Subject: Column palletising stacker for wrapped bottle packs

We are a small firm that equips bottling halls, one customer at a time. We need a column palletising stacker that takes shrink-wrapped packs off a conveyor and builds them on pallets. We expect to sell 60 a year, each built to order. Works cost should stay under EUR 18,000.

A typical pack holds 18 bottles in six rows of three. It is 540 x 270 mm, 295 mm high, and weighs up to 20 kg. Only the film over the caps can be gripped. Some customers bring their own grippers, so the tool face must be ISO 9409-1-80-6-M8 and carry 30 kg in all.

Pallets are 1,200 x 800 x 144 mm, filled to every edge, up to 2,000 mm above the floor. The infeed rollers are 900 mm high. One pallet stands on each side of the infeed, with a reject place further round, so we need 300 degrees of swing. You may set the distances. We need 350 packs an hour, each placed within 5 mm.

The halls are tight. What stands on the floor must fit 1,400 x 850 mm, and nothing may rise above 3,700 mm. The complete machine must weigh less than 750 kg, because of the hoists we hire. The floor is sound concrete and may be drilled.

The air is dusty with film and cardboard, at 5 to 40 °C. Electrical gear needs IP54. Each site gives 380 V three-phase, 50 Hz, fused at 16 A, and compressed air at 0.5 MPa.

The machine works inside a fence. Emergency stops must follow IEC 60204-1, category 1. If power or air fails, neither the arm nor the pack may fall. Our fitters must be able to grease it and work under the arm safely.

The designer's answer:

**What the packs and pallets ask for**

1. **Heights.** On an empty pallet the top of a pack is at 144 + 295 = 439 mm. To pass over a finished top layer, the cups must reach 2,000 + 295 = 2,295 mm. I give the lift 2,000 mm of travel, with the cups from 358 to 2,358 mm. That leaves 63 mm over the highest layer. Packs on the infeed, at 900 + 295 = 1,195 mm, are within reach.

2. **Radius.** The pallet's long side faces the machine, 850 mm from the slew axis. The farthest pack centre is then 1,515 mm out and 330 mm aside, a radius of 1,551 mm. The wrist reaches √(1,650² + 90²) = 1,652 mm. Pallet corners need about 120° of slew either way, and the reject place sets the rest.

**How the column turns and reaches**

3. **The whole mast slews.** The alternative is a fixed column with the arm hinged on its carriage. With the hinge 250 mm from the axis of a 180 mm column, a 100 mm arm is barred over at least asin(140/250) = 34° on each side. That leaves 292° at most, which is too little, and the carriage would have to lift the slew drive. A turning mast gives ±165°.

4. **A trolley on a rigid arm, not an elbow.** Two 825 mm links would push the elbow about 660 mm out of line at the near row, toward cabinet and infeed. The elbow bearing would also carry the load as a tilting moment. A trolley with 1,110 mm of travel stays in line.

5. **The cabinet turns with the mast.** Only five leads then twist in the slew bore: mains, signals, air and the slew motor's two. They twist along about a metre, from a clamp in the base to a saddle in the mast. The price is a cabinet that sweeps a radius of about 805 mm, hence the 850 mm to the pallets.

**Holding 30 kg at 1.65 m**

6. **Arm.** The tube is 100 x 150 x 5 mm. At the root plate's edge the moment is about 1.1 kN m: 45 kg at 1.54 m, plus the arm itself. With a section modulus of 100 cm³ that is 11 MPa, so strength doesn't decide. The width does, because two size 20 rails stand 56 mm apart on top.

7. **Mast.** The tube is 180 x 180 x 8 mm, with I = 27 x 10⁶ mm⁴. With the arm at the top, 30 kg tilts the mast by 0.0002 rad, or 0.35 mm at the wrist. The arm's own bending adds 0.23 mm.

8. **Lift guides.** The arm's moment about the mast is about 1.3 kN m (estimate). Over blocks 200 mm apart that is 6.5 kN, or 3.2 kN on each of two blocks rated at 38.7 kN.

9. **Floor.** The limit on floor space rules out a wide free-standing base. Two box beams take four M16 anchors in their open, mitred ends. The machine must not run without them.

**Four drives**

10. **Lift: rack and pinion.** A screw of 32 mm diameter and 25 mm lead must turn at 1,440 rpm for 600 mm/s. With a 28 mm core, clamped at one end and supported 2.2 m away, it whirls near 1,100 rpm. A 30-tooth pinion of module 2 has no such limit. The 2 kW servo gives 9.5 N m x 10 / 0.03 m, about 2,900 N after losses, against 175 kg x 9.81 = 1,720 N. A counterweight would add some 155 kg and break the mass limit. The brake holds 20 x 10 / 0.03 = 6,700 N.

11. **Slew.** A 1.5 kW servo, a 25:1 worm gearbox and a 20-tooth pinion turn the 108-tooth ring of a four-point bearing, 135:1 in all. At 80°/s the motor runs at 1,800 of its 2,000 rpm. The drive can peak at three times its rated current, so its torque limit has to be set to 1,300 N m. That asks 1,300 / 5.4 = 241 N m of a gearbox rated at 250.

12. **Slew stop.** Buffers 63 mm high in the path of the foot's dog would each cost about 17° of swing. Instead the dog meets a pawl at 170°, which swings into one of two buffers beside it.

13. **Reach.** A 750 W servo with a 10:1 reducer drives a steel-cord belt, 192 mm a turn. It gives 700 N. The loaded trolley needs 45 kg x 4.5 m/s² = 200 N. At 900 mm/s the motor runs at 2,810 of 3,000 rpm.

14. **Wrist.** Pack and head have about 0.9 kg m². Reaching 180°/s in 0.2 s takes 14 N m, and the hollow 50:1 strain wave unit is rated at 39. The vacuum hose passes through its bore. The drive hangs beside the arm, so the cups sit only about 100 mm below it.

**Gripping film, and keeping hold**

15. Eight 80 mm cups sit where the film is taut, each between four caps of the 90 mm bottle pitch. At 170 N each, half of them still hold 680 N against a 196 N pack. Each cup has a valve that shuts if it leaks. The ejector's valve is open without current, and a non-return valve keeps the vacuum for a time if the air fails. Whether the film itself bears the pull has to be tried on the customer's packs.

**Making sixty a year within the cost**

- The cost aim rules out castings and their patterns. Frames are sawn tube and laser-cut plate, welded; covers are laser-cut sheet, bent where they need it.
- Base, mast and arm are stress-relieved before their seats are finished. Mast and arm rail beds are then ground from end to end, so the tubes need only be straight to within the 0.5 mm of grinding stock.
- One rail of each pair lies against pins. The other is set by running the blocks, which saves a second datum.
- Trolley and wrist plates are aluminium, because they ride at full radius. Pinions are hobbed and case-hardened.
- Servos, reducers, slewing ring, rails, rack, belts, cable chains, cups and cabinet gear are bought.

**Assembly and service**

1. Weld and finish the base. Fit slew buffers, slewing ring and pawl, then the drive deck and hatch.
2. Dress the lying mast with rails, blocks, rack and saddle. Hoist it by its yoke and bolt it to the ring.
3. Draw in the leads, lay the last deck plate, tie the leads from the base through the upper hand hole and close both hand holes.
4. Lower the slew drive into mesh. Play in its two bolt holes sets the backlash.
5. Fit carriage, bellows and mast chain.
6. Build the arm on a bench with belt, trolley and wrist, then dowel and bolt it on. Add cover, arm chain and head.
7. Hang and wire the cabinet. The lift, reach and wrist leads run through the mast chain, and the wrist's leads and air go on through the arm chain.

For work under the arm, an M20 screw locks the carriage at the top. For all other heights a loose steel prop comes with the machine: a 50 x 50 x 3 mm tube on a screw foot, 440 to 660 mm long, and lengths of 200, 400, 600 and 600 mm that plug into it. Together they reach every height up to 2,460 mm, and a strap ties the prop to the arm. Even with its top free, the full length buckles only at about 18 kN, against 1.7 kN from the 175 kg. The lift blocks are greased from one four-way nipple block, and the ring from a nipple on the mast's foot. How grease reaches the rack behind its bellows has yet to be worked out.

**Check against the brief**

| Target | Verdict |
|---|---|
| Tool face | Met: bolt circle, dowel and pilot diameter fit, and a customer's spigot finds the full 6 mm of depth. On the recess floor the hose liner's collar, 1.8 mm thick, would leave only 4.2 mm, so it lies in a seat 2 mm deep below that floor. The liner's hold in its bore is to be tested |
| 30 kg | To be tested: lift guides, lift drive, slew gearbox and wrist torque are inside their ratings; slewing ring, reach guides and anchors need a load test |
| Pallet edges, 2,000 mm stack | Met: 1,551 of 1,652 mm; 63 mm over the top layer |
| 300° swing | Met: 330° |
| 350 packs an hour | To be tested: about 9.6 s for a top-layer pack, 120° away (lift 4.3 s, slew 3.8 s, grip and release 1.5 s), gives 375 |
| Within 5 mm | To be tested: ring and pinion have 0.2 mm play, 1.5 mm at the wrist; gearbox play adds to it |
| Floor space | Met: 1,240 x 737 mm over the slew motor, of 1,400 x 850 mm |
| Height | Met: 3,300 of 3,700 mm |
| Mass | Estimated at 630 kg, against a limit of 750 kg; to be weighed |
| IP54, 5 to 40 °C | IP54 is missed as drawn: the cabinet's two struts lead in through open grommets from the open mast, and need sealed lead entries. To be tested: foam door seal, two filters, one fan |
| Supply | 5 kW and a 16 A breaker; to be tested under load, as is the ejector's vacuum on 0.5 MPa |
| Category 1 stop | To be tested: the drives ramp down, and torque is cut after 0.5 s |
| Nothing falls | Missed for the pack, to be tested for the arm: the lift brake shuts in about 45 ms, a sink of at most ½ x 9.81 x 0.045² = 10 mm from rest; lowering at full speed adds 0.045 x 600 = 27 mm and the braking distance. Trapped vacuum leaks away, so when the pressure switch reports a loss of air, the controller takes the pack on to its place, sets it down within half a cycle, about 5 s, and picks no other. Without air nothing blows the pack off, so the head stays down until the vacuum switch shows that the cups have let go. In a power cut it can't, and the hall's compressor stops too, so nobody may enter the fence while a pack hangs; how long the pack holds with both off is to be tested. In the end it falls, so this need is missed until the head has a catch that holds the pack without vacuum |
| Safe greasing and work under the arm | Greasing is open until a way to the rack is worked out. To be tested: the lock screw and the prop each need a load test. The screw holds the carriage only at the top, and the arm's underside, 100 mm above the cups, stands anywhere from about 460 to 2,460 mm; the prop covers all of that |
| EUR 18,000 | Not costed; sawn and laser-cut welded frames and catalogue drives serve it, but quotes and working hours must be added up before release |

Weak spots, all still open:
- Within 840 mm of the axis and below the cabinet's top, the head can hit cabinet or base. The controller bars this by limiting wrist and lift there, which has to be proved on the first machine.
- The low lift buffer is hard, because it must stop an overrun within 12 mm to keep the lift motor off the slew drive. Its energy and force over those 12 mm are still to be calculated.
- A full-speed slew overrun is about 230 J (estimate) on a 250 J buffer. A drive still pushing with 1,300 N m eats the spare 20 J in 20 / 1,300 rad, or 0.9°, so a safe stop against a pushing drive is missed. While the pawl swings its 15°, the mast runs on by about 15 x 80 / 218 = 5.5°, in which the drive adds 125 J, so each buffer must take some 355 J. One of 80 x 80 mm in the same rubber would take about 510 J, but it is 17 mm longer, and the pawl's arms are only 16 mm thick at their tips. New places for pawl and buffers, and the forces on pawl, post and dog, have to be worked out.
- The wrist has no brake, so in a power cut the head can coast. Unless the limits on the wrist leave room for that beside the cabinet, it needs a motor with a brake.

The model below still shows the 250 J buffers and the open strut grommets, and has no prop, no catch for the pack and no way to grease the rack. All of these hold up its release.

design.py (build123d, millimetres) builds the pieces and their assembly, and ends with product, the parts list, where each made piece names the folder of its shop programs. Part 1 of 5:

FILE: design.py
"""Column palletizer: a slewing mast, a lifting arm, a trolley along the arm and a turning suction head.

The slew axis is z. The arm points along +y, and the lift rails lie on the mast's +x face.
"""
import math
from collections import defaultdict, namedtuple

from build123d import *


# ---------------------------------------------------------------- axes
SLEW_RANGE = (-165, 165)
LIFT_RANGE = (-980, 1020)  # the cups come down to 358, which is 214 above a pallet
REACH_RANGE = (-1110, 0)  # drawn in, the head clears the mast chain at every angle
WRIST_RANGE = (-180, 180)
HEAD_ANGLE = 60  # the head's long side, from +x

# ---------------------------------------------------------------- materials
S235, S355, DC01, C45, CASE_STEEL = "mild steel S235", "structural steel S355", "steel DC01", "steel C45", "case-hardening steel 16MnCr5"
AL, SHEET_AL, POM, NBR = "aluminium 6061-T6", "aluminium 5052-H32", "acetal (POM)", "rubber NBR"

# ---------------------------------------------------------------- standard threads and screws
G14 = 13.16  # G1/4, ISO 228
PITCH = {3: 0.5, 4: 0.7, 5: 0.8, 6: 1, 8: 1.25, 10: 1.5, 12: 1.75, 16: 2, 20: 2.5, G14: 1.337}
CLEAR = {3: 3.4, 4: 4.5, 5: 5.5, 6: 6.6, 8: 9, 10: 11, 12: 13.5, 16: 17.5, 20: 22}  # ISO 273
SPOT = {4: 8, 6: 11, 8: 15, 10: 18, 16: 26}  # counterbores for ISO 4762
CAP_HEAD = {3: (5.5, 2.5), 4: (7, 3), 5: (8.5, 4), 6: (10, 5), 8: (13, 6), 10: (16, 8), 12: (18, 10), 16: (24, 14), 20: (30, 17)}
BUTTON_HEAD = {4: (7.6, 2.2, 2.5), 5: (9.5, 2.75, 3), 6: (10.5, 3.3, 4), 8: (14, 4.4, 5)}
SUNK_HEAD = 2.24  # ISO 10642, times the thread
NUT = {5: (8, 4.7), 8: (13, 6.8), 12: (18, 10.8), 20: (30, 18)}
CLINCH_NUT = {4: (5.4, 7.9, 2), 5: (6.4, 8.7, 2), 6: (8.7, 11, 4)}  # shank, body, height
CLINCH_STANDOFF = {3: 4.2, 5: 7.1}
LEAD_IN = 0.5
GRIND = 0.5  # stock on a face that is ground
DATUM_PIN, DATUM_PIN_L, DATUM_PIN_OUT = 6, 12, 3.5  # one rail of each pair, and its blocks, lie against a row of pins; the other rail is set by running the blocks
KEY = {14: (5, 5, 3), 19: (6, 6, 3.5), 20: (6, 6, 3.5), 22: (8, 7, 4), 25: (8, 7, 4), 40: (12, 8, 5)}  # DIN 6885 by shaft: width, height, depth in the shaft

# ---------------------------------------------------------------- base
BASE_L, BASE_W = 1240, 730
BEAM_W, BEAM_H, BEAM_WALL, BEAM_R = 80, 100, 6, 10
BEAM_Y = (BASE_W - BEAM_W) / 2
CROSS_L, CROSS_X = BASE_W - 2 * BEAM_W, 375
ANCHOR_X, ANCHOR_D = 570, 18  # for M16 floor anchors
DECK_L, DECK_W, DECK_T, DECK_HOLE = 890, 720, 5, 416
HATCH_X, HATCH_Y, HATCH_GAP = 145, -207, 6
DECK_SEAM_Y, DECK_SEAM = 125, 1  # on the mast's +y side: the deck lifts off with the slew drive in place
BEAM_SCREWS = (-390, -130, 110, 180, 390)
CROSS_SCREWS = (-240, -170, 30, 230)
DECK_WAY, DECK_WAY_D = (-277, 220), 44  # for the slew motor's leads
INLET_Z = BEAM_H / 2
INLETS = {"mains": (-60, 32), "signal": (0, 25), "air": (50, 16)}  # place and thread in the rear member
INLET_WAY, INLET_PITCH, AIR_INLET_PITCH, AIR_INLET_L = 34, 1.5, 1, 28
SEAT_L, SEAT_T, SEAT_Z, SEAT_RECESS, SEAT_TONGUE = 430, 25, 10, 2, 120
CABLE_BORE, CABLE_SLOT = 90, 68
BASE_LEADS = {"mains": (13, -24), "signal": (9, -11), "air": (8, -0.5), "encoder": (7, 9), "motor": (12, 21)}  # diameter and place in the slot
SLOT_Z, GRIP_T, GRIP_SCREW = SEAT_Z + 10, 12, 46
SEAT_DRAINS = [(x, y) for x in (-170, 170) for y in (-230, 230)]  # they also hold the plate on the mill
BASE_EARTH = (-195, -150)

# ---------------------------------------------------------------- slew
RING_Z = SEAT_Z + SEAT_T - SEAT_RECESS
RING_BORE, RING_INNER, RING_OUTER, RING_H, RING_STEP, RING_BALL = 230, 318, 322, 50, 8, 20
RING_INNER_PCD, RING_OUTER_PCD, RING_BOLTS = 265, 375, 8
RING_GREASE_AT, RING_GREASE_WAY, NIPPLE_THREAD, NIPPLE_STUD = (-180, 0), 4, 6, 5.5  # a nipple on the foot, behind the mast, feeds the balls through a port in the geared ring
SEAT_PILOT, FOOT_PILOT = RING_INNER + 0.1, RING_OUTER - 0.1
SLEW_MODULE, RING_TEETH, SLEW_TEETH, SLEW_FACE = 4, 108, 20, 40
SLEW_RATIO = 25
BACKLASH = 0.1  # on each wheel
SLEW_ANGLE = 115  # where the drive stands, from +x
SLEW_CENTRES = SLEW_MODULE * (RING_TEETH + SLEW_TEETH) / 2
SLEW_X, SLEW_Y = SLEW_CENTRES * math.cos(math.radians(SLEW_ANGLE)), SLEW_CENTRES * math.sin(math.radians(SLEW_ANGLE))
POSTS, POST_D, POST_H = [(-5, 254), (-190, 168)], 45, 72
DRIVE_PLATE_Z, DRIVE_PLATE_T, DRIVE_PLATE_CLEAR = SEAT_Z + SEAT_T + POST_H, 15, 205
DRIVE_PLATE = [(22, 215), (22, 305), (-190, 305), (-190, 215), (-216, 190), (-216, 140), (-150, 140), (-40, 180)]
WORM_CENTRES, WORM_H, WORM_R, WORM_IN, WORM_PILOT, WORM_PCD, WORM_SHAFT = 75, 104, 75, 105, 80, 115, 78
# At 170 degrees a dog on the mast's foot meets a pawl, which swings into one of two buffers
DOG_R, DOG_W, DOG_LOW, DOG_TOP = 225, 40, 85, 98
PAWL_X, PAWL_T, PAWL_BOSS, PAWL_BORE, PAWL_SWING = 298, 50, 32, 40, 15
PAWL_NOSE, PAWL_NOSE_W, PAWL_UNDERCUT, PAWL_ROOT, PAWL_TIP = 88, 36, 16, 62, (42, 125)
PAWL_Z, PAWL_RECESS, PAWL_POST_D = DOG_TOP - PAWL_T, (54, 7), 50
SLEW_BUFFER, SLEW_BUFFER_Y, SLEW_BUFFER_Z = (63, 63, 10, 14), 100, 64  # diameter, height, thread, stud
LIMIT_R, LIMIT_ANGLE, LIMIT_SLEW = 96, 225, 171  # the slew's limit switch; it sees a target from 5 degrees before its middle
HOME_AT = (-48, 48)  # slew home switch and its target

# ---------------------------------------------------------------- mast
FOOT_D, FOOT_T, FOOT_SPIGOT = 410, 25, 3
FOOT_Z = RING_Z + RING_H - FOOT_SPIGOT
MAST, MAST_WALL, MAST_R, MAST_L = 180, 8, 16, 2830
FACE = MAST / 2
MAST_Z = FOOT_Z + FOOT_T
MAST_TOP = MAST_Z + MAST_L
GUSSET_L, GUSSET_H, GUSSET_T, GUSSET_Y = 58, 80, 10, 66
BED_T, BED_L = 12 - GRIND, 2680  # it ends 150 above the foot, so that the wheel runs out
BED_MID = MAST_TOP - BED_L / 2
BED_X = FACE + BED_T
TOP_PLATE, TOP_T, CAP_T, CAP_FRONT = 172, 12, 10, 170
CAP_SCREWS = [(x, y) for x in (-55, 45) for y in (-73, 73)]
CAP_Z = MAST_TOP + TOP_T
CROWN_BACK, CROWN_W, CROWN_H, CROWN_T, CROWN_NOSE = -215, 116, 120, 4, 45
YOKE_W, YOKE_T, YOKE_FOOT, YOKE_SHOULDER, YOKE_WINDOW = 280, 20, 2840, 3120, 3135
HEIGHT, EYE_D, EYE_R = 3300, 76, 82
PAD_L, PAD_H, PAD_T, PAD_Z = 130, 100, 12, 2875
YOKE_SHIM_T = 2
PAD_SCREWS = [(x, z) for x in (-45, 45) for z in (-30, 30)]
LOCK_Y, LOCK_UP, LOCK_X, LOCK_R, LOCK_T, LOCK_PARKED = 155, 128, 54, 34, 20, 106
TAIL_EYE_AT, TAIL_EYE = (-50, 2860), (20, 30, 40, 72, 71)  # DIN 580: thread, shank, collar and hole, ring, height
MAST_PLUG, CROWN_PLUG = (37, 2500), (50, 100)  # blanking screws on the -y side
WAY_D, WAY_OUT = 70, (-30, 1800)  # cable ways through the mast's walls
HAND_HOLE, HAND_HOLE_Z, MAST_COVER, MAST_COVER_T = 92, (270, 1250), 140, 3
MAST_COVER_SCREWS = [(x, z) for x in (-55, 55) for z in (-55, 55)]
SADDLE_D, SADDLE_RIM, SADDLE_L, SADDLE_GROOVE, SADDLE_THREAD = 76, 90, 106, (8, 88), 26
SADDLE_Z, SADDLE_SCREWS, SADDLE_TIES, SADDLE_TIE_D = 1150, [(-22, 0), (22, 0)], (13, 83), 7
AIR_Z, AIR_BLOCK, AIR_PORT, AIR_SCREWS = 1150, 36, (30, 34), [(-62, 0), (62, 0)]  # air service unit on the mast's back
AIR_WAY_Z, AIR_WAY_D = 1060, 24
STRUT, STRUT_WALL, STRUT_R, STRUT_Z = 80, 4, 8, (470, 880)  # cabinet struts, which are conduits too
BUFFER_X, LOW_BUFFER_AT = 132, (120, 10)
LOW_BUFFER, TOP_BUFFER = (50, 50, 10, 14), (100, 80, 12, 18)  # diameter, height, thread, stud
STRIKER_AT, STRIKER_D, STRIKER_WAY, OVERRUN = (126, 10), 20, 26, 5

# ---------------------------------------------------------------- bought guides, motors and reducers
Guide = namedtuple("Guide", "length width high waist pitch hole head sink top gap block_w block_l steel_l along across thread deep")
LIFT_GUIDE = Guide(BED_L, 28, 26, 20.5, 80, 9, 14, 12, 45, 6, 60, 97.4, 70, 40, 40, 8, 10)  # size 30
REACH_GUIDE = Guide(1600, 20, 17.5, 14.6, 60, 6, 9.5, 8.5, 30, 4.6, 44, 77.5, 50.5, 36, 32, 5, 6)  # size 20
Servo = namedtuple("Servo", "flange ear pilot pcd screw shaft shaft_l stack brake cap plug")
SLEW_SERVO = Servo(130, 12, 110, 145, 8, 22, 55, 130, 35, 40, 23)  # 1.5 kW
LIFT_SERVO = Servo(130, 12, 110, 145, 8, 22, 55, 155, 35, 40, 23)  # 2 kW
REACH_SERVO = Servo(80, 8, 70, 90, 6, 19, 35, 92, 35, 28, 15)  # 750 W
WRIST_SERVO = Servo(60, 7, 50, 70, 5, 14, 30, 82, 0, 28, 15)  # 400 W
Reducer = namedtuple("Reducer", "body length pilot pcd screw shaft shaft_l collar key servo")
LIFT_REDUCER = Reducer(115, 150, 80, 100, 10, 25, 55, 5, 40, LIFT_SERVO)  # size 120
REACH_REDUCER = Reducer(80, 104, 60, 70, 6, 20, 40, 4, 25, REACH_SERVO)  # size 80
PLANET_RATIO = 10
SENSOR_D, SENSOR_PITCH, SENSOR_L, LONG_SENSOR_L, SENSOR_GAP, SENSOR_NUT = 12, 1, 50, 70, 2, 4  # inductive switches

# ---------------------------------------------------------------- carriage and lift
ARM_Z = 1510
RAIL_Y, BLOCK_UP, BLOCK_SINK = 74, 100, 8.5
CARRIAGE_X, CARRIAGE_T = BED_X + LIFT_GUIDE.top, 20 - 2 * GRIND
CARRIAGE_HALF, CARRIAGE_LOW, CARRIAGE_HIGH, CARRIAGE_EAR = 110, -248, 150, 215
CARRIAGE_FRONT = CARRIAGE_X + CARRIAGE_T
LIFT_Y, LIFT_DOWN = 14, -182
LIFT_MODULE, LIFT_TEETH, LIFT_FACE = 2, 30, 32
LIFT_RADIUS = LIFT_MODULE * LIFT_TEETH / 2
RACK_PITCH, RACK_TEETH, RACK_W, RACK_H, RACK_HOLE_Y = math.pi * LIFT_MODULE, 338, 40, 24, -12.5
RACK_L = RACK_TEETH * RACK_PITCH
RACK_Y = LIFT_Y - LIFT_RADIUS
RACK_MID = ARM_Z + LIFT_DOWN + 2 * RACK_PITCH
RACK_SCREWS, RACK_DOWELS = [125 * k for k in range(-8, 9)], (-940, 60, 940)
BED_PINS = [((LIFT_GUIDE.width + DATUM_PIN) / 2 - RAIL_Y, 310 * k) for k in range(-4, 5)]
Pinion = namedtuple("Pinion", "module teeth face length bore hub key washer")
SLEW_PINION = Pinion(SLEW_MODULE, SLEW_TEETH, SLEW_FACE, WORM_SHAFT - 4, 40, 56, 63, 52)
LIFT_PINION = Pinion(LIFT_MODULE, LIFT_TEETH, LIFT_FACE, LIFT_REDUCER.shaft_l - 4, LIFT_REDUCER.shaft, 44, LIFT_REDUCER.key, 36)
PINION_FILLET, WASHER_T = 0.5, 6
LIFT_SENSOR = (-46, -230)
LIFT_CAM_D, LIFT_CAM_H, LIFT_CAM_L, LIFT_SENSOR_GAP = 13, 5, 10, 1  # DIN 7984 M8, low enough for the blocks to pass; the bed lies three ranges from the switch
LIFT_CAMS = [ARM_Z + LIFT_SENSOR[1] + end + math.copysign(OVERRUN + LIFT_CAM_D / 2, end) for end in LIFT_RANGE]
BELLOWS_W, BELLOWS_D, BELLOWS_X, BELLOWS_FOLD, LOW_PLEATS, TOP_PLEATS = 118, 59, 108, 20, 60, 64
BELLOWS_PLATE_T, BELLOWS_SCREW_Y = 15, 33
BELLOWS_LOW, BELLOWS_HIGH = ARM_Z + CARRIAGE_LOW - BELLOWS_PLATE_T, ARM_Z + CARRIAGE_HIGH + BELLOWS_PLATE_T
LOW_STRIKER_L = BELLOWS_LOW + LIFT_RANGE[0] - OVERRUN - MAST_Z - LOW_BUFFER[1]
TOP_STRIKER_L = CAP_Z + CAP_T + CROWN_H - CROWN_T - TOP_BUFFER[1] - OVERRUN - BELLOWS_HIGH - LIFT_RANGE[1]

# ---------------------------------------------------------------- arm and reach
ROOT_T, ROOT_H = 16 - GRIND, 236
ROOT_SCREWS = [(y, z) for y in (-92, -55, 55, 92) for z in (-BLOCK_UP, BLOCK_UP)]
ROOT_DOWELS = [(-22, -BLOCK_UP), (22, BLOCK_UP)]
ARM_W, ARM_H, ARM_WALL, ARM_R, ARM_START, ARM_END = 100, 150, 5, 10, -100, 1725
ARM_BACK = CARRIAGE_FRONT + ROOT_T
ARM_X, ARM_FRONT = ARM_BACK + ARM_W / 2, ARM_BACK + ARM_W
ARM_BED_W, ARM_BED_T, ARM_BED_MID, ARM_RAIL_X = 80, 10 - GRIND, 920, 28
ARM_BED_PINS = [((REACH_GUIDE.width + DATUM_PIN) / 2 - ARM_RAIL_X, 300 * (k - 2.5)) for k in range(6)]
ARM_BED_Z = ARM_Z + ARM_H / 2 + ARM_BED_T
TIP_T, TIP_FRONT, TAIL_T = 10, 56, 3
COVER_START, COVER_END, COVER_H, COVER_OUT, COVER_BEVEL, COVER_T = -400, 1660, 180, 59, 18, 1.5
COVER_BEND, COVER_LIP, COVER_UNDER, COVER_SCREW_X = 4, 26, -37, -22
COVER_SCREWS = [-80 + 336 * k for k in range(6)]
DRIVE_Y, IDLER_Y = -170, 1650
MOTOR_PLATE_SPAN, MOTOR_PLATE_H, MOTOR_PLATE_T, MOTOR_PLATE_WAY = (-385, -10), 130, 8, 40
COVER_LUG, COVER_LUG_T, COVER_LUG_X = [(0, -62), (38, -62), (38, 0), (25, 0), (0, -37)], 10, 32
GREASE_BLOCK, GREASE_AT, GREASE_PITCH, GREASE_SCREWS = (90, 80, 15), (-115, 70), 22, [(-30, -25), (30, -25)]
BELT_W, BELT_OUT, BELT_PITCH, BELT_TEETH, BELT_LAND, BELT_BACK = 30, 28.5, 8, 24, 0.686, 1.554  # HTD 8M
BELT_R = BELT_PITCH * BELT_TEETH / (2 * math.pi)
PULLEY_W, PULLEY_FLANGE, PULLEY_RIM, BELT_GROOVE = 37, 68, 2, (5.2, 3.5)
IDLER_BEARING = (15, 32, 9)  # 6002
FORK_W, FORK_H, FORK_GAP, FORK_NOSE, FORK_THROAT, FORK_BACK, FORK_SCREW_Z = 55, 60, 39, 18, 40, 60, 17
HANGER_Y, HANGER_L, HANGER_W, HANGER_WEB, HANGER_FOOT = 1520, 120, 53, 18, 38  # belt hanger
CLAMP_T, CLAMP_GROOVE, CLAMP_GROOVE_L, CLAMP_GROOVES = 10, (6, 3.5), BELT_W + 4, 14
CLAMP_SCREWS = [(x, y) for x in (-20, 20) for y in (-48, -16, 16, 48)]
HANGER_SCREWS = (-45, 0, 45)
END_STOP, END_STOP_T = [(0, -64), (44, -64), (44, -6), *COVER_LUG[2:]], 15
ABSORBER_AT, ABSORBER_D, ABSORBER_PITCH, ABSORBER_L, ABSORBER_NUT = (22, -44), 25, 1.5, 90, (32, 8)
ABSORBER_STROKE, ABSORBER_CAP, ABSORBER_OUT = 25, 10, 60
END_STOPS = [HANGER_Y + end + s * (HANGER_L / 2 + OVERRUN + ABSORBER_OUT) for end, s in zip(REACH_RANGE, (-1, 1))]
COVER_LUGS = (MOTOR_PLATE_SPAN[0] - COVER_LUG_T / 2, *END_STOPS)
OUTRIGGER, OUTRIGGER_WALL, OUTRIGGER_Y = 60, 4, 255
TRAY_X, TRAY_END, TRAY_H, TRAY_T = (-140, 10), 1200, 47, 3
TRAY_Z = ARM_Z + ARM_H / 2 + TRAY_H
LIP_W, LIP_FLAT, LIP_L, LIP_ANGLE = 135, 20, 155, 15  # the tray's lead-in
RAMP_W, RAMP_T, RAMP_START, RAMP_KNEE, RAMP_CREST, RAMP_END, RAMP_LEG = 135, 4, 298, 130, 630, 700, 28
POST, POST_WALL, POST_Y = 30, 2, 650

# ---------------------------------------------------------------- trolley, wrist and head
TROLLEY_Z, TROLLEY_T, TROLLEY_START = ARM_BED_Z + REACH_GUIDE.top, 15, 1385
TROLLEY_TOP = TROLLEY_Z + TROLLEY_T
TROLLEY_BLOCKS = (1430, 1660)
WRIST_X, WRIST_Y, WRIST_Z = 90, 1650, 1440
WRIST_W, WRIST_T, WRIST_SPAN = 140, 15, (-102, 164)
CHEEK_T, CHEEK_Y, CHEEK_SCREWS = 12, (-90, 152), (-55, 0, 55)
GUARD_T, GUARD_SCREWS = 2, (35, 135)
CHEEK_H = TROLLEY_Z - WRIST_Z - WRIST_T
TROLLEY_WINDOW = (-2, -54, 106, 50)  # middle and size
HOOD_X, HOOD_Y, HOOD_T, HOOD_RISE, HOOD_SKIRTS = (200, 350), (985, 1845), 2, 20, (18, 45)
HOOD_TABS = [(997, 24, 140), (1620, 24, 85)]  # place, width, depth
HOOD_POSTS = [(ARM_X, 1480), (ARM_X, 1795), (295, 1400), (295, 1795)]
WAVE_FLANGE, WAVE_FLANGE_T, WAVE_PCD, WAVE_BODY, WAVE_DEPTH = 115, 9, 102, 90, 27.5  # strain wave unit 25
WAVE_OUT, WAVE_OUT_D, WAVE_OUT_PCD, WAVE_SCREWS = 21, 76, 62, 12
WAVE_IN, WAVE_IN_D, WAVE_IN_PCD, WAVE_SHAFT, WAVE_BORE, WAVE_RATIO = 33.5, 42, 35.5, 35, 29, 50
WRIST_BELT_W, WRIST_BELT_PITCH, WRIST_TEETH, WRIST_LAND, WRIST_BACK = 9, 5, 40, 0.572, 1.17  # HTD 5M
WRIST_BELT_R = WRIST_BELT_PITCH * WRIST_TEETH / (2 * math.pi)
WRIST_CENTRES, WRIST_BELT_UP, WRIST_PULLEY_H, WRIST_PULLEY_PILOT, WRIST_GROOVE = 100, 38, 14, 2, (3, 2.2)
PILLAR_D, PILLAR_H, SHELF_PLATE = 16, 37, (130, 80, 5)  # wrist motor's stand
PILLARS = [(x, y) for x in (-52, 52) for y in (-26, 26)]
TOOL_D, TOOL_T, TOOL_RIM, TOOL_RIM_H, TOOL_BORE, TOOL_SINK = 160, 23, 122, 40, 37, 9
TOOL_PCD, TOOL_PILOT, TOOL_PILOT_H, TOOL_DOWEL_ANGLE = 80, 50, 6, 60  # ISO 9409-1-80-6-M8
LINER_SEAT_D, LINER_SINK = 45, 2  # takes the hose liner's collar, so that a gripper's spigot has the recess's full depth
TOOL_Z = WRIST_Z - WAVE_OUT - TOOL_T
WRIST_HOME, HOME_PROUD = (70.5, 225), 1.5  # radius and angle of the wrist's home switch, and how far its steel target stands out
REACH_SENSOR_Y, REACH_SENSOR_UP, SENSOR_ANGLE = -47, 25, (34, 34, 38, 3)
SENSOR_ANGLE_X, SENSOR_ANGLE_SCREWS = 70, [(-22, -9), (-22, 9)]
REACH_CAM = 10  # thread of a cap screw, whose head keeps the arm's wall three ranges from the switch
REACH_CAMS = [WRIST_Y + REACH_SENSOR_Y + end + s * (OVERRUN + CAP_HEAD[REACH_CAM][0] / 2) for end, s in zip(REACH_RANGE, (-1, 1))]
EJECTOR, EJECTOR_AT, EJECTOR_SCREWS = (70, 60, 25), (-20, 80), [(-27, -20), (27, -20)]
HEAD_L, HEAD_W, HEAD_T, HEAD_RIM, SKIRT_T = 520, 290, 12, 26, 2
HEAD_PLATE, HEAD_PILOT, HEAD_PILOT_H = (HEAD_L - 20, HEAD_W - 20), TOOL_PILOT - 0.04, TOOL_PILOT_H - 2
CUP_X, CUP_Y, CUP_D, CUP_H = (-180, -90, 90, 180), 45, 80, 36  # each lip lies on the taut film between four caps
FLOW_VALVE = (4.2, 9, 8)  # bore, outside, length
CUP_PLATE, CUP_PLATE_T = (440, 190), 10
CHANNEL_W, CHANNEL_DEEP = 12, 6
GASKET_W, GASKET_T, GASKET_SEAT = 25, 2, (26, 1.6)  # squeezed by a fifth when the plates meet
HEAD_SCREWS = [(x, y) for x in (-212, -135, 135, 212) for y in (-55, 55)] + [(0, -80), (0, 80)]
SKIRT_SCREWS = [(a * x, b * y) for x, y in ((236, 60), (127, 118)) for a in (-1, 1) for b in (-1, 1)]
BOTTLE_D, BOTTLE_H, BOTTLES = 90, 295, (6, 3)

# ---------------------------------------------------------------- cable chains
LINK, LINK_W, LINK_H, LINK_WALL, LINK_PIN = 67, 100, 60, 5, 16
END_L, END_FLOOR, END_FLOOR_T = 75, 32, 8
END_HOLES = [(x, y) for x in (45, 65) for y in (-25, 25)]
Chain = namedtuple("Chain", "name fixed_run bend moving_run")  # links in each part, as drawn
MAST_CHAIN, ARM_CHAIN = Chain("mast chain", 8.5, 5, 7.5), Chain("arm chain", 15, 6, 0)
MAST_LOOP, ARM_LOOP = (LINK / math.sin(math.pi / 2 / chain.bend) for chain in (MAST_CHAIN, ARM_CHAIN))
MAST_CHAIN_Y, MAST_CHAIN_PIN = 162, -40  # the moving pin, from the arm's middle
MAST_CHAIN_X = CARRIAGE_X - END_FLOOR - MAST_LOOP
MAST_CHAIN_Z = ARM_Z + MAST_CHAIN_PIN + (MAST_CHAIN.fixed_run - MAST_CHAIN.moving_run) * LINK
ANCHOR_T, ANCHOR_SPAN = 8, (25, 85)
TOW_T, TOW_SPAN, TOW_SCREWS = 6, (-85, -33), [(x, y) for x in (85, 125) for y in (-73, -45)]
ARM_CHAIN_X, ARM_CHAIN_Y = -45, 735
ARM_CHAIN_Z = TROLLEY_TOP + TOW_T + END_FLOOR + ARM_LOOP
TOW_Y = ARM_CHAIN_Y + ARM_CHAIN.fixed_run * LINK
RAMP_X, RAMP_H = sum(TRAY_X) / 2, ARM_CHAIN_Z - END_FLOOR - TRAY_Z

# ---------------------------------------------------------------- cabinet
CAB_W, CAB_H, CAB_D, CAB_T, CAB_LIP = 400, 580, 250, 2, 30
CAB_X, CAB_Y, CAB_Z = -185, 470, 660  # middle of its back
CAB_FLANGE, CAB_FLANGE_T = (130, 530), 8
CAB_SIDE = CAB_Y - CAB_W / 2
STRUT_RUN = CAB_SIDE - CAB_FLANGE_T
CAB_FLANGE_X, CAB_FLANGE_Z = -FACE - STRUT_RUN, sum(STRUT_Z) / 2
CAB_SCREWS = [(x, z) for x in (-45, 45) for z in (-130, 0, 130)]
DOOR_RIM, DOOR_SCREWS = 16, [(x, y) for x in (-186, 186) for y in (-250, 0, 250)]
DOOR_SEAL, DOOR_GAP = (10, 3), 2  # the door seats on standoffs and squeezes its foam by a third
PANEL, PANEL_RISE = (330, 490, 3), 10
PANEL_SCREWS = [(-150, -235), (-150, 25), (150, -235), (150, 60), (150, 230)]
DRIVE_H, DRIVE_D, DRIVE_UP, DRIVE_SCREW = 160, 140, 140, 88
DRIVES = {"Slew": (80, 90), "Lift": (-15, 90), "Reach": (-90, 50), "Wrist": (-140, 40)}  # place and width
DIN_L, DIN_X, DIN_ROWS, DIN_SCREW = 222, -51, (-40, -175), 90  # top-hat rail EN 60715, 35 x 7.5
MODULES = {"Controller": (-108, 0, 100, 90, 75), "Safety relay": (-44, 0, 23, 100, 110), "Power supply": (-4, 0, 50, 130, 125), "Isolator": (41, 0, 36, 80, 65),
           "Breaker": (-134, 1, 54, 85, 70), "Supply fuses": (-98, 1, 16, 75, 60), "Contactor": (-66.5, 1, 45, 80, 90), "Terminals": (18, 1, 30, 55, 45),
           "Drive fuses": (46.5, 1, 25, 75, 60)}  # place, row, width, height, depth
CONTACTOR_STEP = 46
FILTER_AT, FILTER, FILTER_SCREW = (115, -165), (50, 120, 85), 68
BOARD_AT, BOARD, BOARD_RISE = (112, -40), (100, 70, 1.6), 8
BOARD_HOLES = [(x, y) for x in (-45, 45) for y in (-30, 30)]
BOARD_TERMINALS, BOARD_TERMINAL_Y = (-27, -9, 9, 27), 28
EARTH_AT, FLANGE_EARTH, DOOR_EARTH, TOOTHED_T, LUG_T = (60, -232), (0, 65), (120, -100), 0.6, 1
RESISTORS, RESISTOR_TOP, RESISTOR_D = {"Slew": (145, 226, 48), "Lift": (71, 316, 60)}, 137, 36  # place, length and width of each guard
RESISTOR_RISE, GROMMET_UP, GROMMET_HOLE = 12, 20, 14
SWITCH_HOLE, STOP_AT, ISOLATOR_AT, ISOLATOR_SHAFT = 22.3, (-125, 130), (MODULES["Isolator"][0], DIN_ROWS[0]), 6  # IEC 60947-5-1, in the door
FAN, FAN_T, FAN_PITCH, FAN_WIRE = 120, 25, 105, 1.6
VENT, VENT_T, VENT_HOLE, VENT_NECK, VENT_PITCH, VENT_MAT = 152, 15, 125, 12, 138, 10
INTAKE_AT, OUTLET_AT = (-CAB_W / 2, -185, 160), (80, 175)  # low in the outer side wall, and high in the door

UP, DOWN = (Align.CENTER, Align.CENTER, Align.MIN), (Align.CENTER, Align.CENTER, Align.MAX)
X, Y, Z = Vector(1, 0, 0), Vector(0, 1, 0), Vector(0, 0, 1)


# ================================================================ places, sketches and holes
def at(point, z_dir=Z, x_dir=None):
    """A place: its origin, and the ways of its z and x axes."""
    return Plane(point, x_dir=x_dir or (Y if abs(z_dir.X) > 0.9 else X), z_dir=z_dir).location


def polar(radius, angle):
    return radius * math.cos(math.radians(angle)), radius * math.sin(math.radians(angle))


def circle_of(pcd, count, start=0, centre=(0, 0)):
    return [tuple(c + v for c, v in zip(centre, polar(pcd / 2, start + 360 * k / count))) for k in range(count)]


def on(points, z, way=Z):
    """Places at plan points on the level z, facing up or down."""
    return [at((x, y, z), way) for x, y in points]


def outline(points, radius=0, plane=Plane.XY):
    area = sum(a[0] * b[1] - b[0] * a[1] for a, b in zip(points, [*points[1:], points[0]]))
    with BuildSketch(plane) as sketch:
        Polygon(*(points if area > 0 else points[::-1]), align=None)
        if radius:
            fillet(sketch.vertices(), radius)
    return sketch.sketch


def span(x0, x1, y0, y1, radius=0, plane=Plane.XY):
    return outline([(x0, y0), (x1, y0), (x1, y1), (x0, y1)], radius, plane)


def half_section(points):
    """(radius, z) points, to be revolved about z."""
    return outline(points, plane=Plane.XZ)


def tube_section(width, height, wall, radius, plane=Plane.XY):
    with BuildSketch(plane) as sketch:
        RectangleRounded(width, height, radius)
        RectangleRounded(width - 2 * wall, height - 2 * wall, radius - wall, mode=Mode.SUBTRACT)
    return sketch.sketch


def bent_section(points, thickness, plane=Plane.XY, radius=None):
    """Section of bent sheet. One face runs through the points, and the metal lies on their left."""
    radius = radius or thickness
    near = [Vector(p) for p in points]
    ways = [(b - a).normalized() for a, b in zip(near, near[1:])]
    lefts = [Z.cross(w) for w in (ways[0], *ways, ways[-1])]
    far = [p + (a + b) * (thickness / (1 + a.dot(b))) for p, a, b in zip(near, lefts, lefts[1:])]
    with BuildSketch(plane) as sketch:
        Polygon(*near, *far[::-1], align=None)
        for k in range(1, len(near) - 1):
            outer, inner = (near[k], far[k]) if ways[k - 1].cross(ways[k]).Z > 0 else (far[k], near[k])
            fillet(sketch.vertices().sort_by_distance(inner)[0], radius)
            fillet(sketch.vertices().sort_by_distance(outer)[0], radius + thickness)
    return sketch.sketch


def hexagon(flats, z=0):
    with BuildSketch(Plane.XY.offset(z)) as sketch:
        RegularPolygon(flats / 2, 6, major_radius=False)
    return sketch.sketch


def gear_section(module, teeth, z):
    """Involute teeth of 20 degrees, one of them on +x."""
    pitch, pressure = module * teeth / 2, math.radians(20)
    base, tip, root = pitch * math.cos(pressure), pitch + module, pitch - 1.25 * module

    def half(r):
        roll = math.acos(min(base / r, 1))
        return math.degrees((math.pi / 2 - BACKLASH / module) / teeth + math.tan(pressure) - pressure - math.tan(roll) + roll)

    foot = root + 0.55 * module
    radii = [max(base, foot), pitch, tip]
    flare = math.degrees(0.5 * module / root)
    with BuildSketch(Plane.XY.offset(z)) as sketch:
        edges = []
        for k in range(teeth):
            mid = 360 * k / teeth
            for side in (-1, 1):
                edges.append(Edge.make_three_point_arc(*[polar(r, mid + side * half(r)) for r in radii]))
                if base > foot:
                    edges.append(Edge.make_line(polar(foot, mid + side * half(base)), polar(base, mid + side * half(base))))
                edges.append(Edge.make_three_point_arc(*[polar(r, mid + side * (half(foot) + part * flare)) for r, part in ((foot, 0), (root + 0.16 * module, 0.3), (root, 1))]))
            edges.append(Edge.make_three_point_arc(*[polar(tip, mid + side * half(tip)) for side in (-1, 0, 1)]))
            edges.append(Edge.make_line(polar(root, mid + half(foot) + flare), polar(root, mid + 360 / teeth - half(foot) - flare)))
        make_face(edges)
    return sketch.sketch


def key_section(shaft, length, z):
    """Outline of a round-ended key, on the floor of its seat in the +x side of a shaft."""
    width, _, deep = KEY[shaft]
    with BuildSketch(Plane.YZ.offset(shaft / 2 - deep)) as sketch:
        with Locations((0, z)):
            SlotOverall(length, width, rotation=90)
    return sketch.sketch


def keyway_reach(shaft):
    _, high, deep = KEY[shaft]
    return shaft / 2 + high - deep + 0.3


def keyway_section(shaft, z, radius=0):
    return span(0, keyway_reach(shaft), -KEY[shaft][0] / 2, KEY[shaft][0] / 2, radius, Plane.XY.offset(z))


def drilled(places, diameter, depth=None):
    with Locations(*places):
        Hole(diameter / 2, depth)


def blind_tapped(places, thread, depth):
    drilled(places, thread, depth)
    drilled(places, round(thread - PITCH[thread] + 0.01, 1), depth + 3 * PITCH[thread])


def counterbored(places, thread, depth=None):
    with Locations(*places):
        CounterBoreHole(CLEAR[thread] / 2, SPOT[thread] / 2, depth or thread + 1)


def countersunk(places, thread):
    with Locations(*places):
        CounterSinkHole(CLEAR[thread] / 2, SUNK_HEAD * thread / 2, counter_sink_angle=90)


def pilot_bore(places, diameter):
    """An H7 bore with its lead-in."""
    with Locations(*places):
        CounterSinkHole(diameter / 2, diameter / 2 + LEAD_IN, counter_sink_angle=90)


def rail_holes(guide):
    count = int((guide.length - 20) // guide.pitch) + 1
    return [guide.pitch * (k - (count - 1) / 2) for k in range(count)]


def block_holes(guide):
    return [(a * guide.along / 2, b * guide.across / 2) for a in (-1, 1) for b in (-1, 1)]


RING_INNER_BOLTS = circle_of(RING_INNER_PCD, RING_BOLTS, 180 / RING_BOLTS)
RING_OUTER_BOLTS = circle_of(RING_OUTER_PCD, RING_BOLTS, 180 / RING_BOLTS)
WORM_SCREWS = circle_of(WORM_PCD, 4, SLEW_ANGLE + 45)
LIMIT_AT, LIMIT_TARGETS = polar(LIMIT_R, LIMIT_ANGLE), [polar(LIMIT_R, LIMIT_ANGLE + s * LIMIT_SLEW) for s in (-1, 1)]
DECK_SCREWS = [(x, s * BEAM_Y) for x in BEAM_SCREWS for s in (-1, 1)] + [(s * CROSS_X, y) for y in CROSS_SCREWS for s in (-1, 1)]
LIFT_BLOCKS = [(y, z) for z in (-BLOCK_UP, BLOCK_UP) for y in (-RAIL_Y, RAIL_Y)]
LIFT_BLOCK_SCREWS = [(y + b, z + a) for y, z in LIFT_BLOCKS for a, b in block_holes(LIFT_GUIDE)]
CARRIAGE_PINS = [((LIFT_GUIDE.block_w + DATUM_PIN) / 2 - RAIL_Y, z) for z in (-BLOCK_UP, BLOCK_UP)]
LIFT_REDUCER_SCREWS = circle_of(LIFT_REDUCER.pcd, 4, 0, (LIFT_Y, LIFT_DOWN))
EAR_SCREWS = [(MAST_CHAIN_Y + y, MAST_CHAIN_PIN + x) for x, y in END_HOLES]
REACH_BLOCKS = [(ARM_X + s * ARM_RAIL_X, y) for y in TROLLEY_BLOCKS for s in (-1, 1)]
REACH_BLOCK_SCREWS = [(x + b - WRIST_X, y + a - WRIST_Y) for x, y in REACH_BLOCKS for a, b in block_holes(REACH_GUIDE)]
TROLLEY_PINS = [(ARM_X - ARM_RAIL_X + (REACH_GUIDE.block_w + DATUM_PIN) / 2 - WRIST_X, y - WRIST_Y) for y in TROLLEY_BLOCKS]
CHEEK_HOLES = [(x, y) for x in CHEEK_SCREWS for y in CHEEK_Y]
GUARD_HOLES = [(y, z) for y in CHEEK_Y for z in GUARD_SCREWS]
HANGER_WEB_X = (HANGER_WEB - HANGER_W) / 2
HANGER_HOLES = [(ARM_FRONT + BELT_OUT + HANGER_WEB_X - WRIST_X, HANGER_Y + y - WRIST_Y) for y in HANGER_SCREWS]
HANGER_H = TROLLEY_Z - ARM_Z - BELT_R - BELT_BACK
TOW_HOLES = [(ARM_CHAIN_X + x - WRIST_X, TOW_Y + y - WRIST_Y) for x, y in TOW_SCREWS]
TOOL_DOWEL = polar(TOOL_PCD / 2, TOOL_DOWEL_ANGLE)
HOME_TARGET = polar(WRIST_HOME[0], WRIST_HOME[1] - HEAD_ANGLE)
CUPS = [(x, s * CUP_Y) for x in CUP_X for s in (-1, 1)]
FAN_HOLES = [(a * FAN_PITCH / 2, b * FAN_PITCH / 2) for a in (-1, 1) for b in (-1, 1)]
VENT_SCREWS = [(a * VENT_PITCH / 2, b * VENT_PITCH / 2) for a in (-1, 1) for b in (-1, 1)]
RESISTOR_SCREWS = [(x, y) for x, length, _ in RESISTORS.values() for y in (RESISTOR_TOP - 7, RESISTOR_TOP - length + 7)]
RESISTOR_WAYS = [(x, GROMMET_UP) for x, *_ in RESISTORS.values()]
GEAR_SCREWS = ([(x, DRIVE_UP + s * DRIVE_SCREW) for x, _ in DRIVES.values() for s in (-1, 1)]
               + [(FILTER_AT[0], FILTER_AT[1] + s * FILTER_SCREW) for s in (-1, 1)])
DIN_SCREWS = [(DIN_X + s * DIN_SCREW, y) for y in DIN_ROWS for s in (-1, 1)]
BOARD_POSTS = [(BOARD_AT[0] + x, BOARD_AT[1] + y) for x, y in BOARD_HOLES]


# ================================================================ base
def make_side_beam():
    with BuildPart() as beam:
        extrude(tube_section(BEAM_W, BEAM_H, BEAM_WALL, BEAM_R, Plane.YZ), BASE_L / 2, both=True)
        toe, top = BASE_L / 2, BEAM_H / 2
        mitres = outline([(-toe - 1, -top - 1), (toe + 1, -top - 1), (toe - BEAM_H - 1, top + 1), (BEAM_H - toe + 1, top + 1)], plane=Plane.XZ)
        extrude(mitres, BEAM_W, both=True, mode=Mode.INTERSECT)
        drilled(on([(x, 0) for x in BEAM_SCREWS], top), 5, BEAM_WALL + 1)
        drilled(on([(-ANCHOR_X, 0), (ANCHOR_X, 0)], -top), ANCHOR_D, BEAM_WALL + 1)
    return beam.part


def cross_member():
    with BuildPart() as member:
        extrude(tube_section(BEAM_W, BEAM_H, BEAM_WALL, BEAM_R, Plane.XZ), CROSS_L / 2, both=True)
        drilled(on([(0, y) for y in CROSS_SCREWS], BEAM_H / 2), 5, BEAM_WALL + 1)
    return member.part


SLEW_BUFFERS = [at((-BEAM_W / 2, s * SLEW_BUFFER_Y, SLEW_BUFFER_Z - BEAM_H / 2), -X) for s in (-1, 1)]


def make_front_member():
    with BuildPart() as member:
        add(cross_member())
        drilled(SLEW_BUFFERS, SLEW_BUFFER[2], BEAM_WALL + 1)
    return member.part


def make_rear_member():
    with BuildPart() as member:
        add(cross_member())
        for y, thread in INLETS.values():
            drilled([at((-BEAM_W / 2, y, 0), -X)], thread, BEAM_WALL + 1)
            drilled([at((BEAM_W / 2, y, 0), X)], INLET_WAY, BEAM_WALL + 1)
    return member.part


def make_bearing_seat():
    with BuildPart() as seat:
        with BuildSketch():
            Rectangle(SEAT_L, CROSS_L)
            add(span(0, CROSS_X - BEAM_W / 2, -SEAT_TONGUE / 2, SEAT_TONGUE / 2))  # carries the stop pawl
            Circle(CABLE_BORE / 2, mode=Mode.SUBTRACT)
            Rectangle(SEAT_L, CABLE_SLOT, align=(Align.MAX, Align.CENTER), mode=Mode.SUBTRACT)  # the leads pass under the ring here
        extrude(amount=SEAT_T)
        drilled([(0, 0, SEAT_T)], SEAT_PILOT, SEAT_RECESS)  # machined seat and pilot of the inner ring
        drilled(RING_INNER_BOLTS, 16)
        drilled(SEAT_DRAINS, CLEAR[6])
        blind_tapped([at((-SEAT_L / 2, s * GRIP_SCREW, SLOT_Z - SEAT_Z), -X) for s in (-1, 1)], 6, 12)
        drilled([HOME_AT, *LIMIT_TARGETS], 12)
        blind_tapped(on([BASE_EARTH], SEAT_T), 5, 10)
    return seat.part


POST_PROFILE = [(POST_D / 2 - 1, POST_H), (POST_D / 2, POST_H - 1), (POST_D / 2, 0)]
POST_THREAD = 35


def make_drive_post():
    with BuildPart() as post:
        revolve(half_section([(0, POST_H), *POST_PROFILE, (0, 0)]), Axis.Z)
        blind_tapped([(0, 0, POST_H)], 16, POST_THREAD)
    return post.part


PAWL_SHOULDER, PAWL_JOURNAL = PAWL_Z - SEAT_Z - SEAT_T, PAWL_BORE / 2 - 0.05
PAWL_POST_H = PAWL_SHOULDER + PAWL_T - PAWL_RECESS[1] + 0.3
PAWL_POST_PROFILE = [(PAWL_JOURNAL - 1, PAWL_POST_H), (PAWL_JOURNAL, PAWL_POST_H - 1), (PAWL_JOURNAL, PAWL_SHOULDER), (PAWL_POST_D / 2, PAWL_SHOULDER), (PAWL_POST_D / 2, 0)]
PAWL_THREAD = 20


def make_pawl_post():
    with BuildPart() as post:
        revolve(half_section([(0, PAWL_POST_H), *PAWL_POST_PROFILE, (0, 0)]), Axis.Z)
        blind_tapped([(0, 0, PAWL_POST_H)], 8, PAWL_THREAD)
    return post.part


def make_stop_pawl():
    """Its nose points to the slew axis, over the ring's teeth, and its arms lie on the buffers. It turns on a greased post"""
    back = CROSS_X - BEAM_W / 2 - SLEW_BUFFER[1] - PAWL_X
    side = [(-PAWL_NOSE, PAWL_NOSE_W / 2), (-PAWL_ROOT, PAWL_NOSE_W / 2), (-PAWL_TIP[0], PAWL_TIP[1]), (back, PAWL_TIP[1]), (back, PAWL_BOSS),
            (PAWL_BOSS / 2, PAWL_BOSS), (PAWL_BOSS, PAWL_BOSS / 2)]
    with BuildPart() as pawl:
        extrude(outline(side + [(x, -y) for x, y in side[::-1]], 4), PAWL_T)
        extrude(span(-PAWL_NOSE, PAWL_UNDERCUT - PAWL_NOSE, -PAWL_NOSE_W, PAWL_NOSE_W), DOG_LOW - PAWL_Z, mode=Mode.SUBTRACT)
        pilot_bore([at((0, 0, 0), -Z)], PAWL_BORE)
        drilled([(0, 0, PAWL_T)], *PAWL_RECESS)
    return pawl.part


def deck_section(hatch):
    """The deck's outline on one side of the hatch's seam."""
    gap = HATCH_GAP / 2 if hatch else -HATCH_GAP / 2
    with BuildSketch() as sketch:
        RectangleRounded(DECK_L, DECK_W, 6)
        Circle(DECK_HOLE / 2, mode=Mode.SUBTRACT)
        add(span(HATCH_X + gap, DECK_L, HATCH_Y + gap, DECK_W), mode=Mode.INTERSECT if hatch else Mode.SUBTRACT)
    return sketch.sketch


def make_deck():
    with BuildPart() as deck:
        extrude(deck_section(hatch=False), DECK_T)
        split(bisect_by=Plane.XZ.offset(DECK_SEAM / 2 - DECK_SEAM_Y))
        countersunk(on(DECK_SCREWS, DECK_T), 5)
    return deck.part


def make_drive_deck():
    with BuildPart() as deck:
        extrude(deck_section(hatch=False), DECK_T)
        split(bisect_by=Plane.XZ.offset(-DECK_SEAM / 2 - DECK_SEAM_Y), keep=Keep.BOTTOM)
        with BuildSketch():  # the pinion drops through this notch
            SlotCenterPoint((SLEW_X / 2, SLEW_Y / 2), (SLEW_X, SLEW_Y), SLEW_MODULE * (SLEW_TEETH + 2) + 6)
        extrude(amount=DECK_T, mode=Mode.SUBTRACT)
        drilled(POSTS, POST_D + 3)
        drilled([DECK_WAY], DECK_WAY_D)
        countersunk(on(DECK_SCREWS, DECK_T), 5)
    return deck.part


def make_deck_hatch():
    with BuildPart() as hatch:
        extrude(deck_section(hatch=True), DECK_T)
        countersunk(on(DECK_SCREWS, DECK_T), 5)
    return hatch.part


def make_inlet(thread):
    """Keyed panel socket for the supply or the pendant"""
    with BuildPart() as inlet:
        Cylinder(thread / 2, 12, align=DOWN)
        extrude(hexagon(thread + 6), 5)
        Cylinder(thread / 2, 24, align=UP)
        drilled([(0, 0, 24)], thread - 5, 14)
        with Locations((0, 0, 10)):
            with PolarLocations(thread / 5, 5):
                Cylinder(1.2, 10, align=UP)
            with Locations((thread / 2 - 3, 0)):
                Box(3, 3, 14, align=UP)
    return inlet.part


def make_cable_clamp():
    """Grips the leads before they twist in the mast"""
    with BuildPart() as clamp:
        with BuildSketch():
            RectangleRounded(2 * GRIP_SCREW + 16, 20, 3)
        extrude(amount=GRIP_T)
        drilled([(-GRIP_SCREW, 0), (GRIP_SCREW, 0)], CLEAR[6])
        for diameter, y in BASE_LEADS.values():
            drilled([(y, 0)], diameter + 0.1)
    return clamp.part


def make_air_inlet():
    """Bulkhead union that takes a tube at each end"""
    with BuildPart() as union:
        Cylinder(INLETS["air"][1] / 2, AIR_INLET_L, align=DOWN)
        extrude(hexagon(19), 5)
        Cylinder(7, 12, align=UP)
        Hole(3)
        drilled([at((0, 0, 12)), at((0, 0, -AIR_INLET_L), -Z)], 8, 18.5)
    return union.part


# ================================================================ slew
def make_slewing_inner_ring():
    top, inner, outer = RING_H - RING_STEP, RING_BORE / 2, RING_INNER / 2
    with BuildPart() as ring:
        revolve(half_section([(inner, 0), (outer - LEAD_IN, 0), (outer, LEAD_IN), (outer, top), (inner, top)]), Axis.Z)
        with Locations((0, 0, RING_H / 2)):  # the row of balls
            Torus((RING_INNER + RING_OUTER) / 4, RING_BALL / 2)
        counterbored(on(RING_INNER_BOLTS, top), 16)
    return ring.part


def make_slewing_gear_ring():
    with BuildPart() as ring:
        extrude(gear_section(SLEW_MODULE, RING_TEETH, RING_STEP), RING_H - RING_STEP)
        pilot_bore([(0, 0, RING_H)], RING_OUTER)
        with Locations((0, 0, RING_H / 2)):
            Torus((RING_INNER + RING_OUTER) / 4, RING_BALL / 2 + 0.3, mode=Mode.SUBTRACT)
        drilled(on(RING_OUTER_BOLTS, RING_H), 16, 30)
        drilled(on([RING_GREASE_AT], RING_H), NIPPLE_THREAD, RING_H / 2 + RING_GREASE_WAY)
        with Locations(at((*RING_GREASE_AT, RING_H / 2), X)):
            Cylinder(RING_GREASE_WAY / 2, RING_BALL, align=UP, mode=Mode.SUBTRACT)
    return ring.part


def make_grease_nipple():
    """DIN 71412 A. Drawn without its ball and spring"""
    r = NIPPLE_THREAD / 2
    with BuildPart() as nipple:
        revolve(half_section([(0, -NIPPLE_STUD), (r, -NIPPLE_STUD), (r, 3), (2.2, 5.5), (3.25, 7), (3.25, 8), (2, 10), (0, 10)]), Axis.Z)
        extrude(hexagon(7), 3)
        Hole(1)
    return nipple.part


def make_slew_drive_plate():
    with BuildPart() as plate:
        extrude(outline(DRIVE_PLATE, 10), DRIVE_PLATE_T)
        Hole(DRIVE_PLATE_CLEAR)  # clears the bolts of the mast's foot
        pilot_bore([(SLEW_X, SLEW_Y, DRIVE_PLATE_T)], WORM_PILOT)
        drilled(POSTS, CLEAR[16])
        counterbored(on([(SLEW_X + x, SLEW_Y + y) for x, y in WORM_SCREWS], 0, -Z), 8)
    return plate.part


WORM_INPUT = at((-WORM_IN, WORM_CENTRES, WORM_H / 2), -X, -Y)


def make_slew_gearbox_housing():
    servo = SLEW_SERVO
    with BuildPart() as housing:
        with BuildSketch():
            Circle(WORM_R)
            add(span(-WORM_R + 2, WORM_R - 2, -15, WORM_CENTRES + 38, 10))
        extrude(amount=WORM_H)
        with Locations((0, 0, WORM_H)):  # bearing cap
            Cylinder(45, 4, align=UP)
        Cylinder(WORM_PILOT / 2 - 0.02, 4, align=DOWN)
        with BuildSketch(Plane(WORM_INPUT)):
            RectangleRounded(servo.flange, servo.flange, 14)
        extrude(amount=-18)
        with Locations(WORM_INPUT):
            Cylinder(36, 40, align=DOWN)
            Hole(servo.pilot / 2, 5)
            Hole(18.1, 160)
        drilled([WORM_INPUT * Pos(*p) for p in circle_of(servo.pcd, 4, 45)], servo.screw, 16)
        with Locations((0, 0, WORM_H / 2)):
            Cylinder(WORM_CENTRES - 10, 36, mode=Mode.SUBTRACT)
        drilled([(0, 0, 0)], SLEW_PINION.bore + 10.1, WORM_H - 8)
        drilled(WORM_SCREWS, 8, 16)
    return housing.part

def make_slew_gearbox_output():
    bore, key = SLEW_PINION.bore, SLEW_PINION.key
    with BuildPart() as shaft:
        r, neck, wheel, low, mid = bore / 2 - 0.01, bore / 2 + 5, WORM_CENTRES - 13, -WORM_SHAFT, WORM_H / 2
        revolve(half_section([(0, low), (r - 1, low), (r, low + 1), (r, -5), (neck, -5), (neck, mid - 17), (wheel, mid - 17), (wheel, mid + 17),
                              (neck, mid + 17), (neck, WORM_H - 8.2), (0, WORM_H - 8.2)]), Axis.Z)
        extrude(key_section(bore, key, low + 4 + key / 2), 10, mode=Mode.SUBTRACT)
        drilled([(0, 0, low)], 8, 20)
    return shaft.part


def input_shaft(servo, hub, stem, length):
    """A gearbox's keyed input hub, with the blank of its worm or sun."""
    with BuildPart() as shaft:
        seat = -servo.shaft_l - 5
        revolve(half_section([(0, -6), (hub, -6), (hub, seat), (stem, seat), (stem, -length), (0, -length)]), Axis.Z)
        Hole(servo.shaft / 2, servo.shaft_l)
        extrude(keyway_section(servo.shaft, 0), -servo.shaft_l, mode=Mode.SUBTRACT)
    return shaft.part


def make_slew_gearbox_worm():
    return input_shaft(SLEW_SERVO, 18, 12.5, 159.8)


def pinion_profile(size):
    """Outside of a pinion's blank from the hub's end, which lies on z = 0."""
    hub, tip, shoulder = size.hub / 2, size.module * (size.teeth + 2) / 2, size.face - size.length
    return [(hub - 1, 0), (hub, -1), (hub, shoulder), (tip, shoulder), (tip, -size.length)]


def pinion(size):
    face, length = size.face, size.length
    with BuildPart() as wheel:
        Cylinder(size.hub / 2, length - face, align=DOWN)
        chamfer(wheel.edges().sort_by(Axis.Z)[-1], 1)
        extrude(gear_section(size.module, size.teeth, -length), face)
        fillet([e for e in wheel.edges().filter_by(GeomType.CIRCLE).filter_by_position(Axis.Z, -length, face - length + 1) if e.is_closed], PINION_FILLET)
        pilot_bore([at((0, 0, 0))], size.bore)
        extrude(keyway_section(size.bore, 0, PINION_FILLET), -length, mode=Mode.SUBTRACT)
    return wheel.part


def make_slew_pinion():
    return pinion(SLEW_PINION)


def make_lift_pinion():
    return pinion(LIFT_PINION)


def end_washer(diameter):
    with BuildPart() as washer:
        Cylinder(diameter / 2, WASHER_T, align=UP)
        countersunk([(0, 0, WASHER_T)], 8)
    return washer.part


def make_end_washer():
    return end_washer(LIFT_PINION.washer)


def make_slew_washer():
    return end_washer(SLEW_PINION.washer)


def make_key(shaft, length):
    with BuildPart() as key:
        extrude(key_section(shaft, length, 0), KEY[shaft][1])
    return key.part


# ================================================================ servos and planetary reducers: the flange on z = 0, the shaft toward -z
def servo_sockets(servo):
    """Mouths of the power and the encoder socket."""
    z = servo.stack + servo.brake - servo.plug * 0.7
    return [at((servo.flange / 2 + 10, side * servo.plug * 0.75, z), X, -Z) for side in (-1, 1)]


def make_servo_case(servo):
    end = servo.stack + servo.brake
    with BuildPart() as case:
        with BuildSketch():
            RectangleRounded(servo.flange, servo.flange, servo.flange / 9)
        extrude(amount=end)
        with Locations((0, 0, servo.ear)), PolarLocations(servo.pcd / 2 + servo.screw, 4, 45):  # the corners are cut back for the screws
            Box(4 * servo.screw, 8 * servo.screw, end, align=UP, mode=Mode.SUBTRACT)
        Cylinder(servo.pilot / 2 - 0.02, 3, align=DOWN)
        drilled(circle_of(servo.pcd, 4, 45), CLEAR[servo.screw])
        with Locations(*servo_sockets(servo)):
            Cylinder(servo.plug / 2, 14, align=DOWN)
        with Locations((0, 0, 20)):  # the stator's bore
            Cylinder(servo.flange / 4 + 0.5, servo.stack - 35, align=UP, mode=Mode.SUBTRACT)
        if servo.brake:
            with Locations((0, 0, servo.stack)):
                Cylinder(servo.flange * 0.38, servo.brake, align=UP, mode=Mode.SUBTRACT)
        Hole(servo.shaft / 2 + 0.05)
    return case.part


def make_servo_rotor(servo):
    with BuildPart() as rotor:
        r, drum, low, end = servo.shaft / 2 - 0.01, servo.flange / 4, -servo.shaft_l, servo.stack + servo.brake + 12
        revolve(half_section([(0, low), (r - 1, low), (r, low + 1), (r, 20.2), (drum, 20.2), (drum, servo.stack - 15.2), (r, servo.stack - 15.2), (r, end), (0, end)]), Axis.Z)
        extrude(key_section(servo.shaft, servo.shaft_l - 10, low / 2 - 3), KEY[servo.shaft][1])
    return rotor.part


def make_servo_brake(servo):
    with BuildPart() as brake:
        inner, outer, z = servo.shaft / 2 + 0.5, servo.flange * 0.38 - 0.1, servo.stack
        revolve(half_section([(inner, z), (outer, z), (outer, z + 5), (outer - 10, z + 5), (outer - 10, z + 10), (outer, z + 10),
                              (outer, z + servo.brake), (inner, z + servo.brake)]), Axis.Z)
    return brake.part


def make_servo_encoder(servo):
    with BuildPart() as cap:
        with BuildSketch(Plane.XY.offset(servo.stack + servo.brake)):
            RectangleRounded(servo.flange * 0.82, servo.flange * 0.82, servo.flange * 0.22)
        extrude(amount=servo.cap)
        chamfer(cap.edges().group_by(Axis.Z)[-1], 3)
        drilled([(0, 0, servo.stack + servo.brake)], servo.shaft + 1, 14)
    return cap.part


def make_motor_plug(thread):
    """Keyed angle plug with a screw ring; the lead leaves along +x."""
    with BuildPart() as plug:
        with Locations((0, 0, -7)):
            Cylinder(thread / 2 + 2, thread + 9, align=UP)
        chamfer(plug.edges().sort_by(Axis.Z)[-1], 1)
        with Locations(at((0, 0, thread / 2), X)):
            Cylinder(thread * 0.42, thread * 1.6, align=UP)
        Cylinder(thread / 2, 7, align=DOWN, mode=Mode.SUBTRACT)
    return plug.part


def make_reducer_housing(unit):
    servo = unit.servo
    with BuildPart() as housing:
        Cylinder(unit.body / 2, unit.length - 18, align=UP)
        Cylinder(unit.pilot / 2 - 0.02, unit.collar - 1, align=DOWN)
        with BuildSketch(Plane.XY.offset(unit.length)):
            RectangleRounded(servo.flange + 1, servo.flange + 1, servo.flange / 9)
        extrude(amount=-18)
        with Locations((0, 0, unit.length)):
            Hole(servo.pilot / 2, 5)
            Hole(18.1, unit.length - 30)
        with Locations((0, 0, 25)):  # room of the planet carrier
            Cylinder(unit.body * 0.36, 30, align=UP, mode=Mode.SUBTRACT)
        Hole(unit.shaft / 2 + 5.05)
        drilled(on(circle_of(servo.pcd, 4, 45), unit.length), servo.screw, 16)
        drilled(circle_of(unit.pcd, 4, 45), unit.screw, 18)
    return housing.part


def make_reducer_output(unit):
    with BuildPart() as shaft:
        r, low, neck, carrier = unit.shaft / 2 - 0.01, -unit.shaft_l, unit.shaft / 2 + 5, unit.body * 0.35
        revolve(half_section([(0, low), (r - 1, low), (r, low + 1), (r, -unit.collar), (neck, -unit.collar), (neck, 25.2), (carrier, 25.2),
                              (carrier, 54.8), (6.5, 54.8), (6.5, 32), (0, 32)]), Axis.Z)
        extrude(key_section(unit.shaft, unit.key, low + 4 + unit.key / 2), 10, mode=Mode.SUBTRACT)
        drilled([(0, 0, low)], 8, 20)
    return shaft.part


def make_reducer_input(unit):
    return input_shaft(unit.servo, 18, 6, unit.length - 32.2)


def make_sensor(length):
    with BuildPart() as sensor:
        Cylinder(SENSOR_D / 2, length, align=DOWN)
        chamfer(sensor.edges().filter_by(GeomType.CIRCLE), 0.8)
    return sensor.part
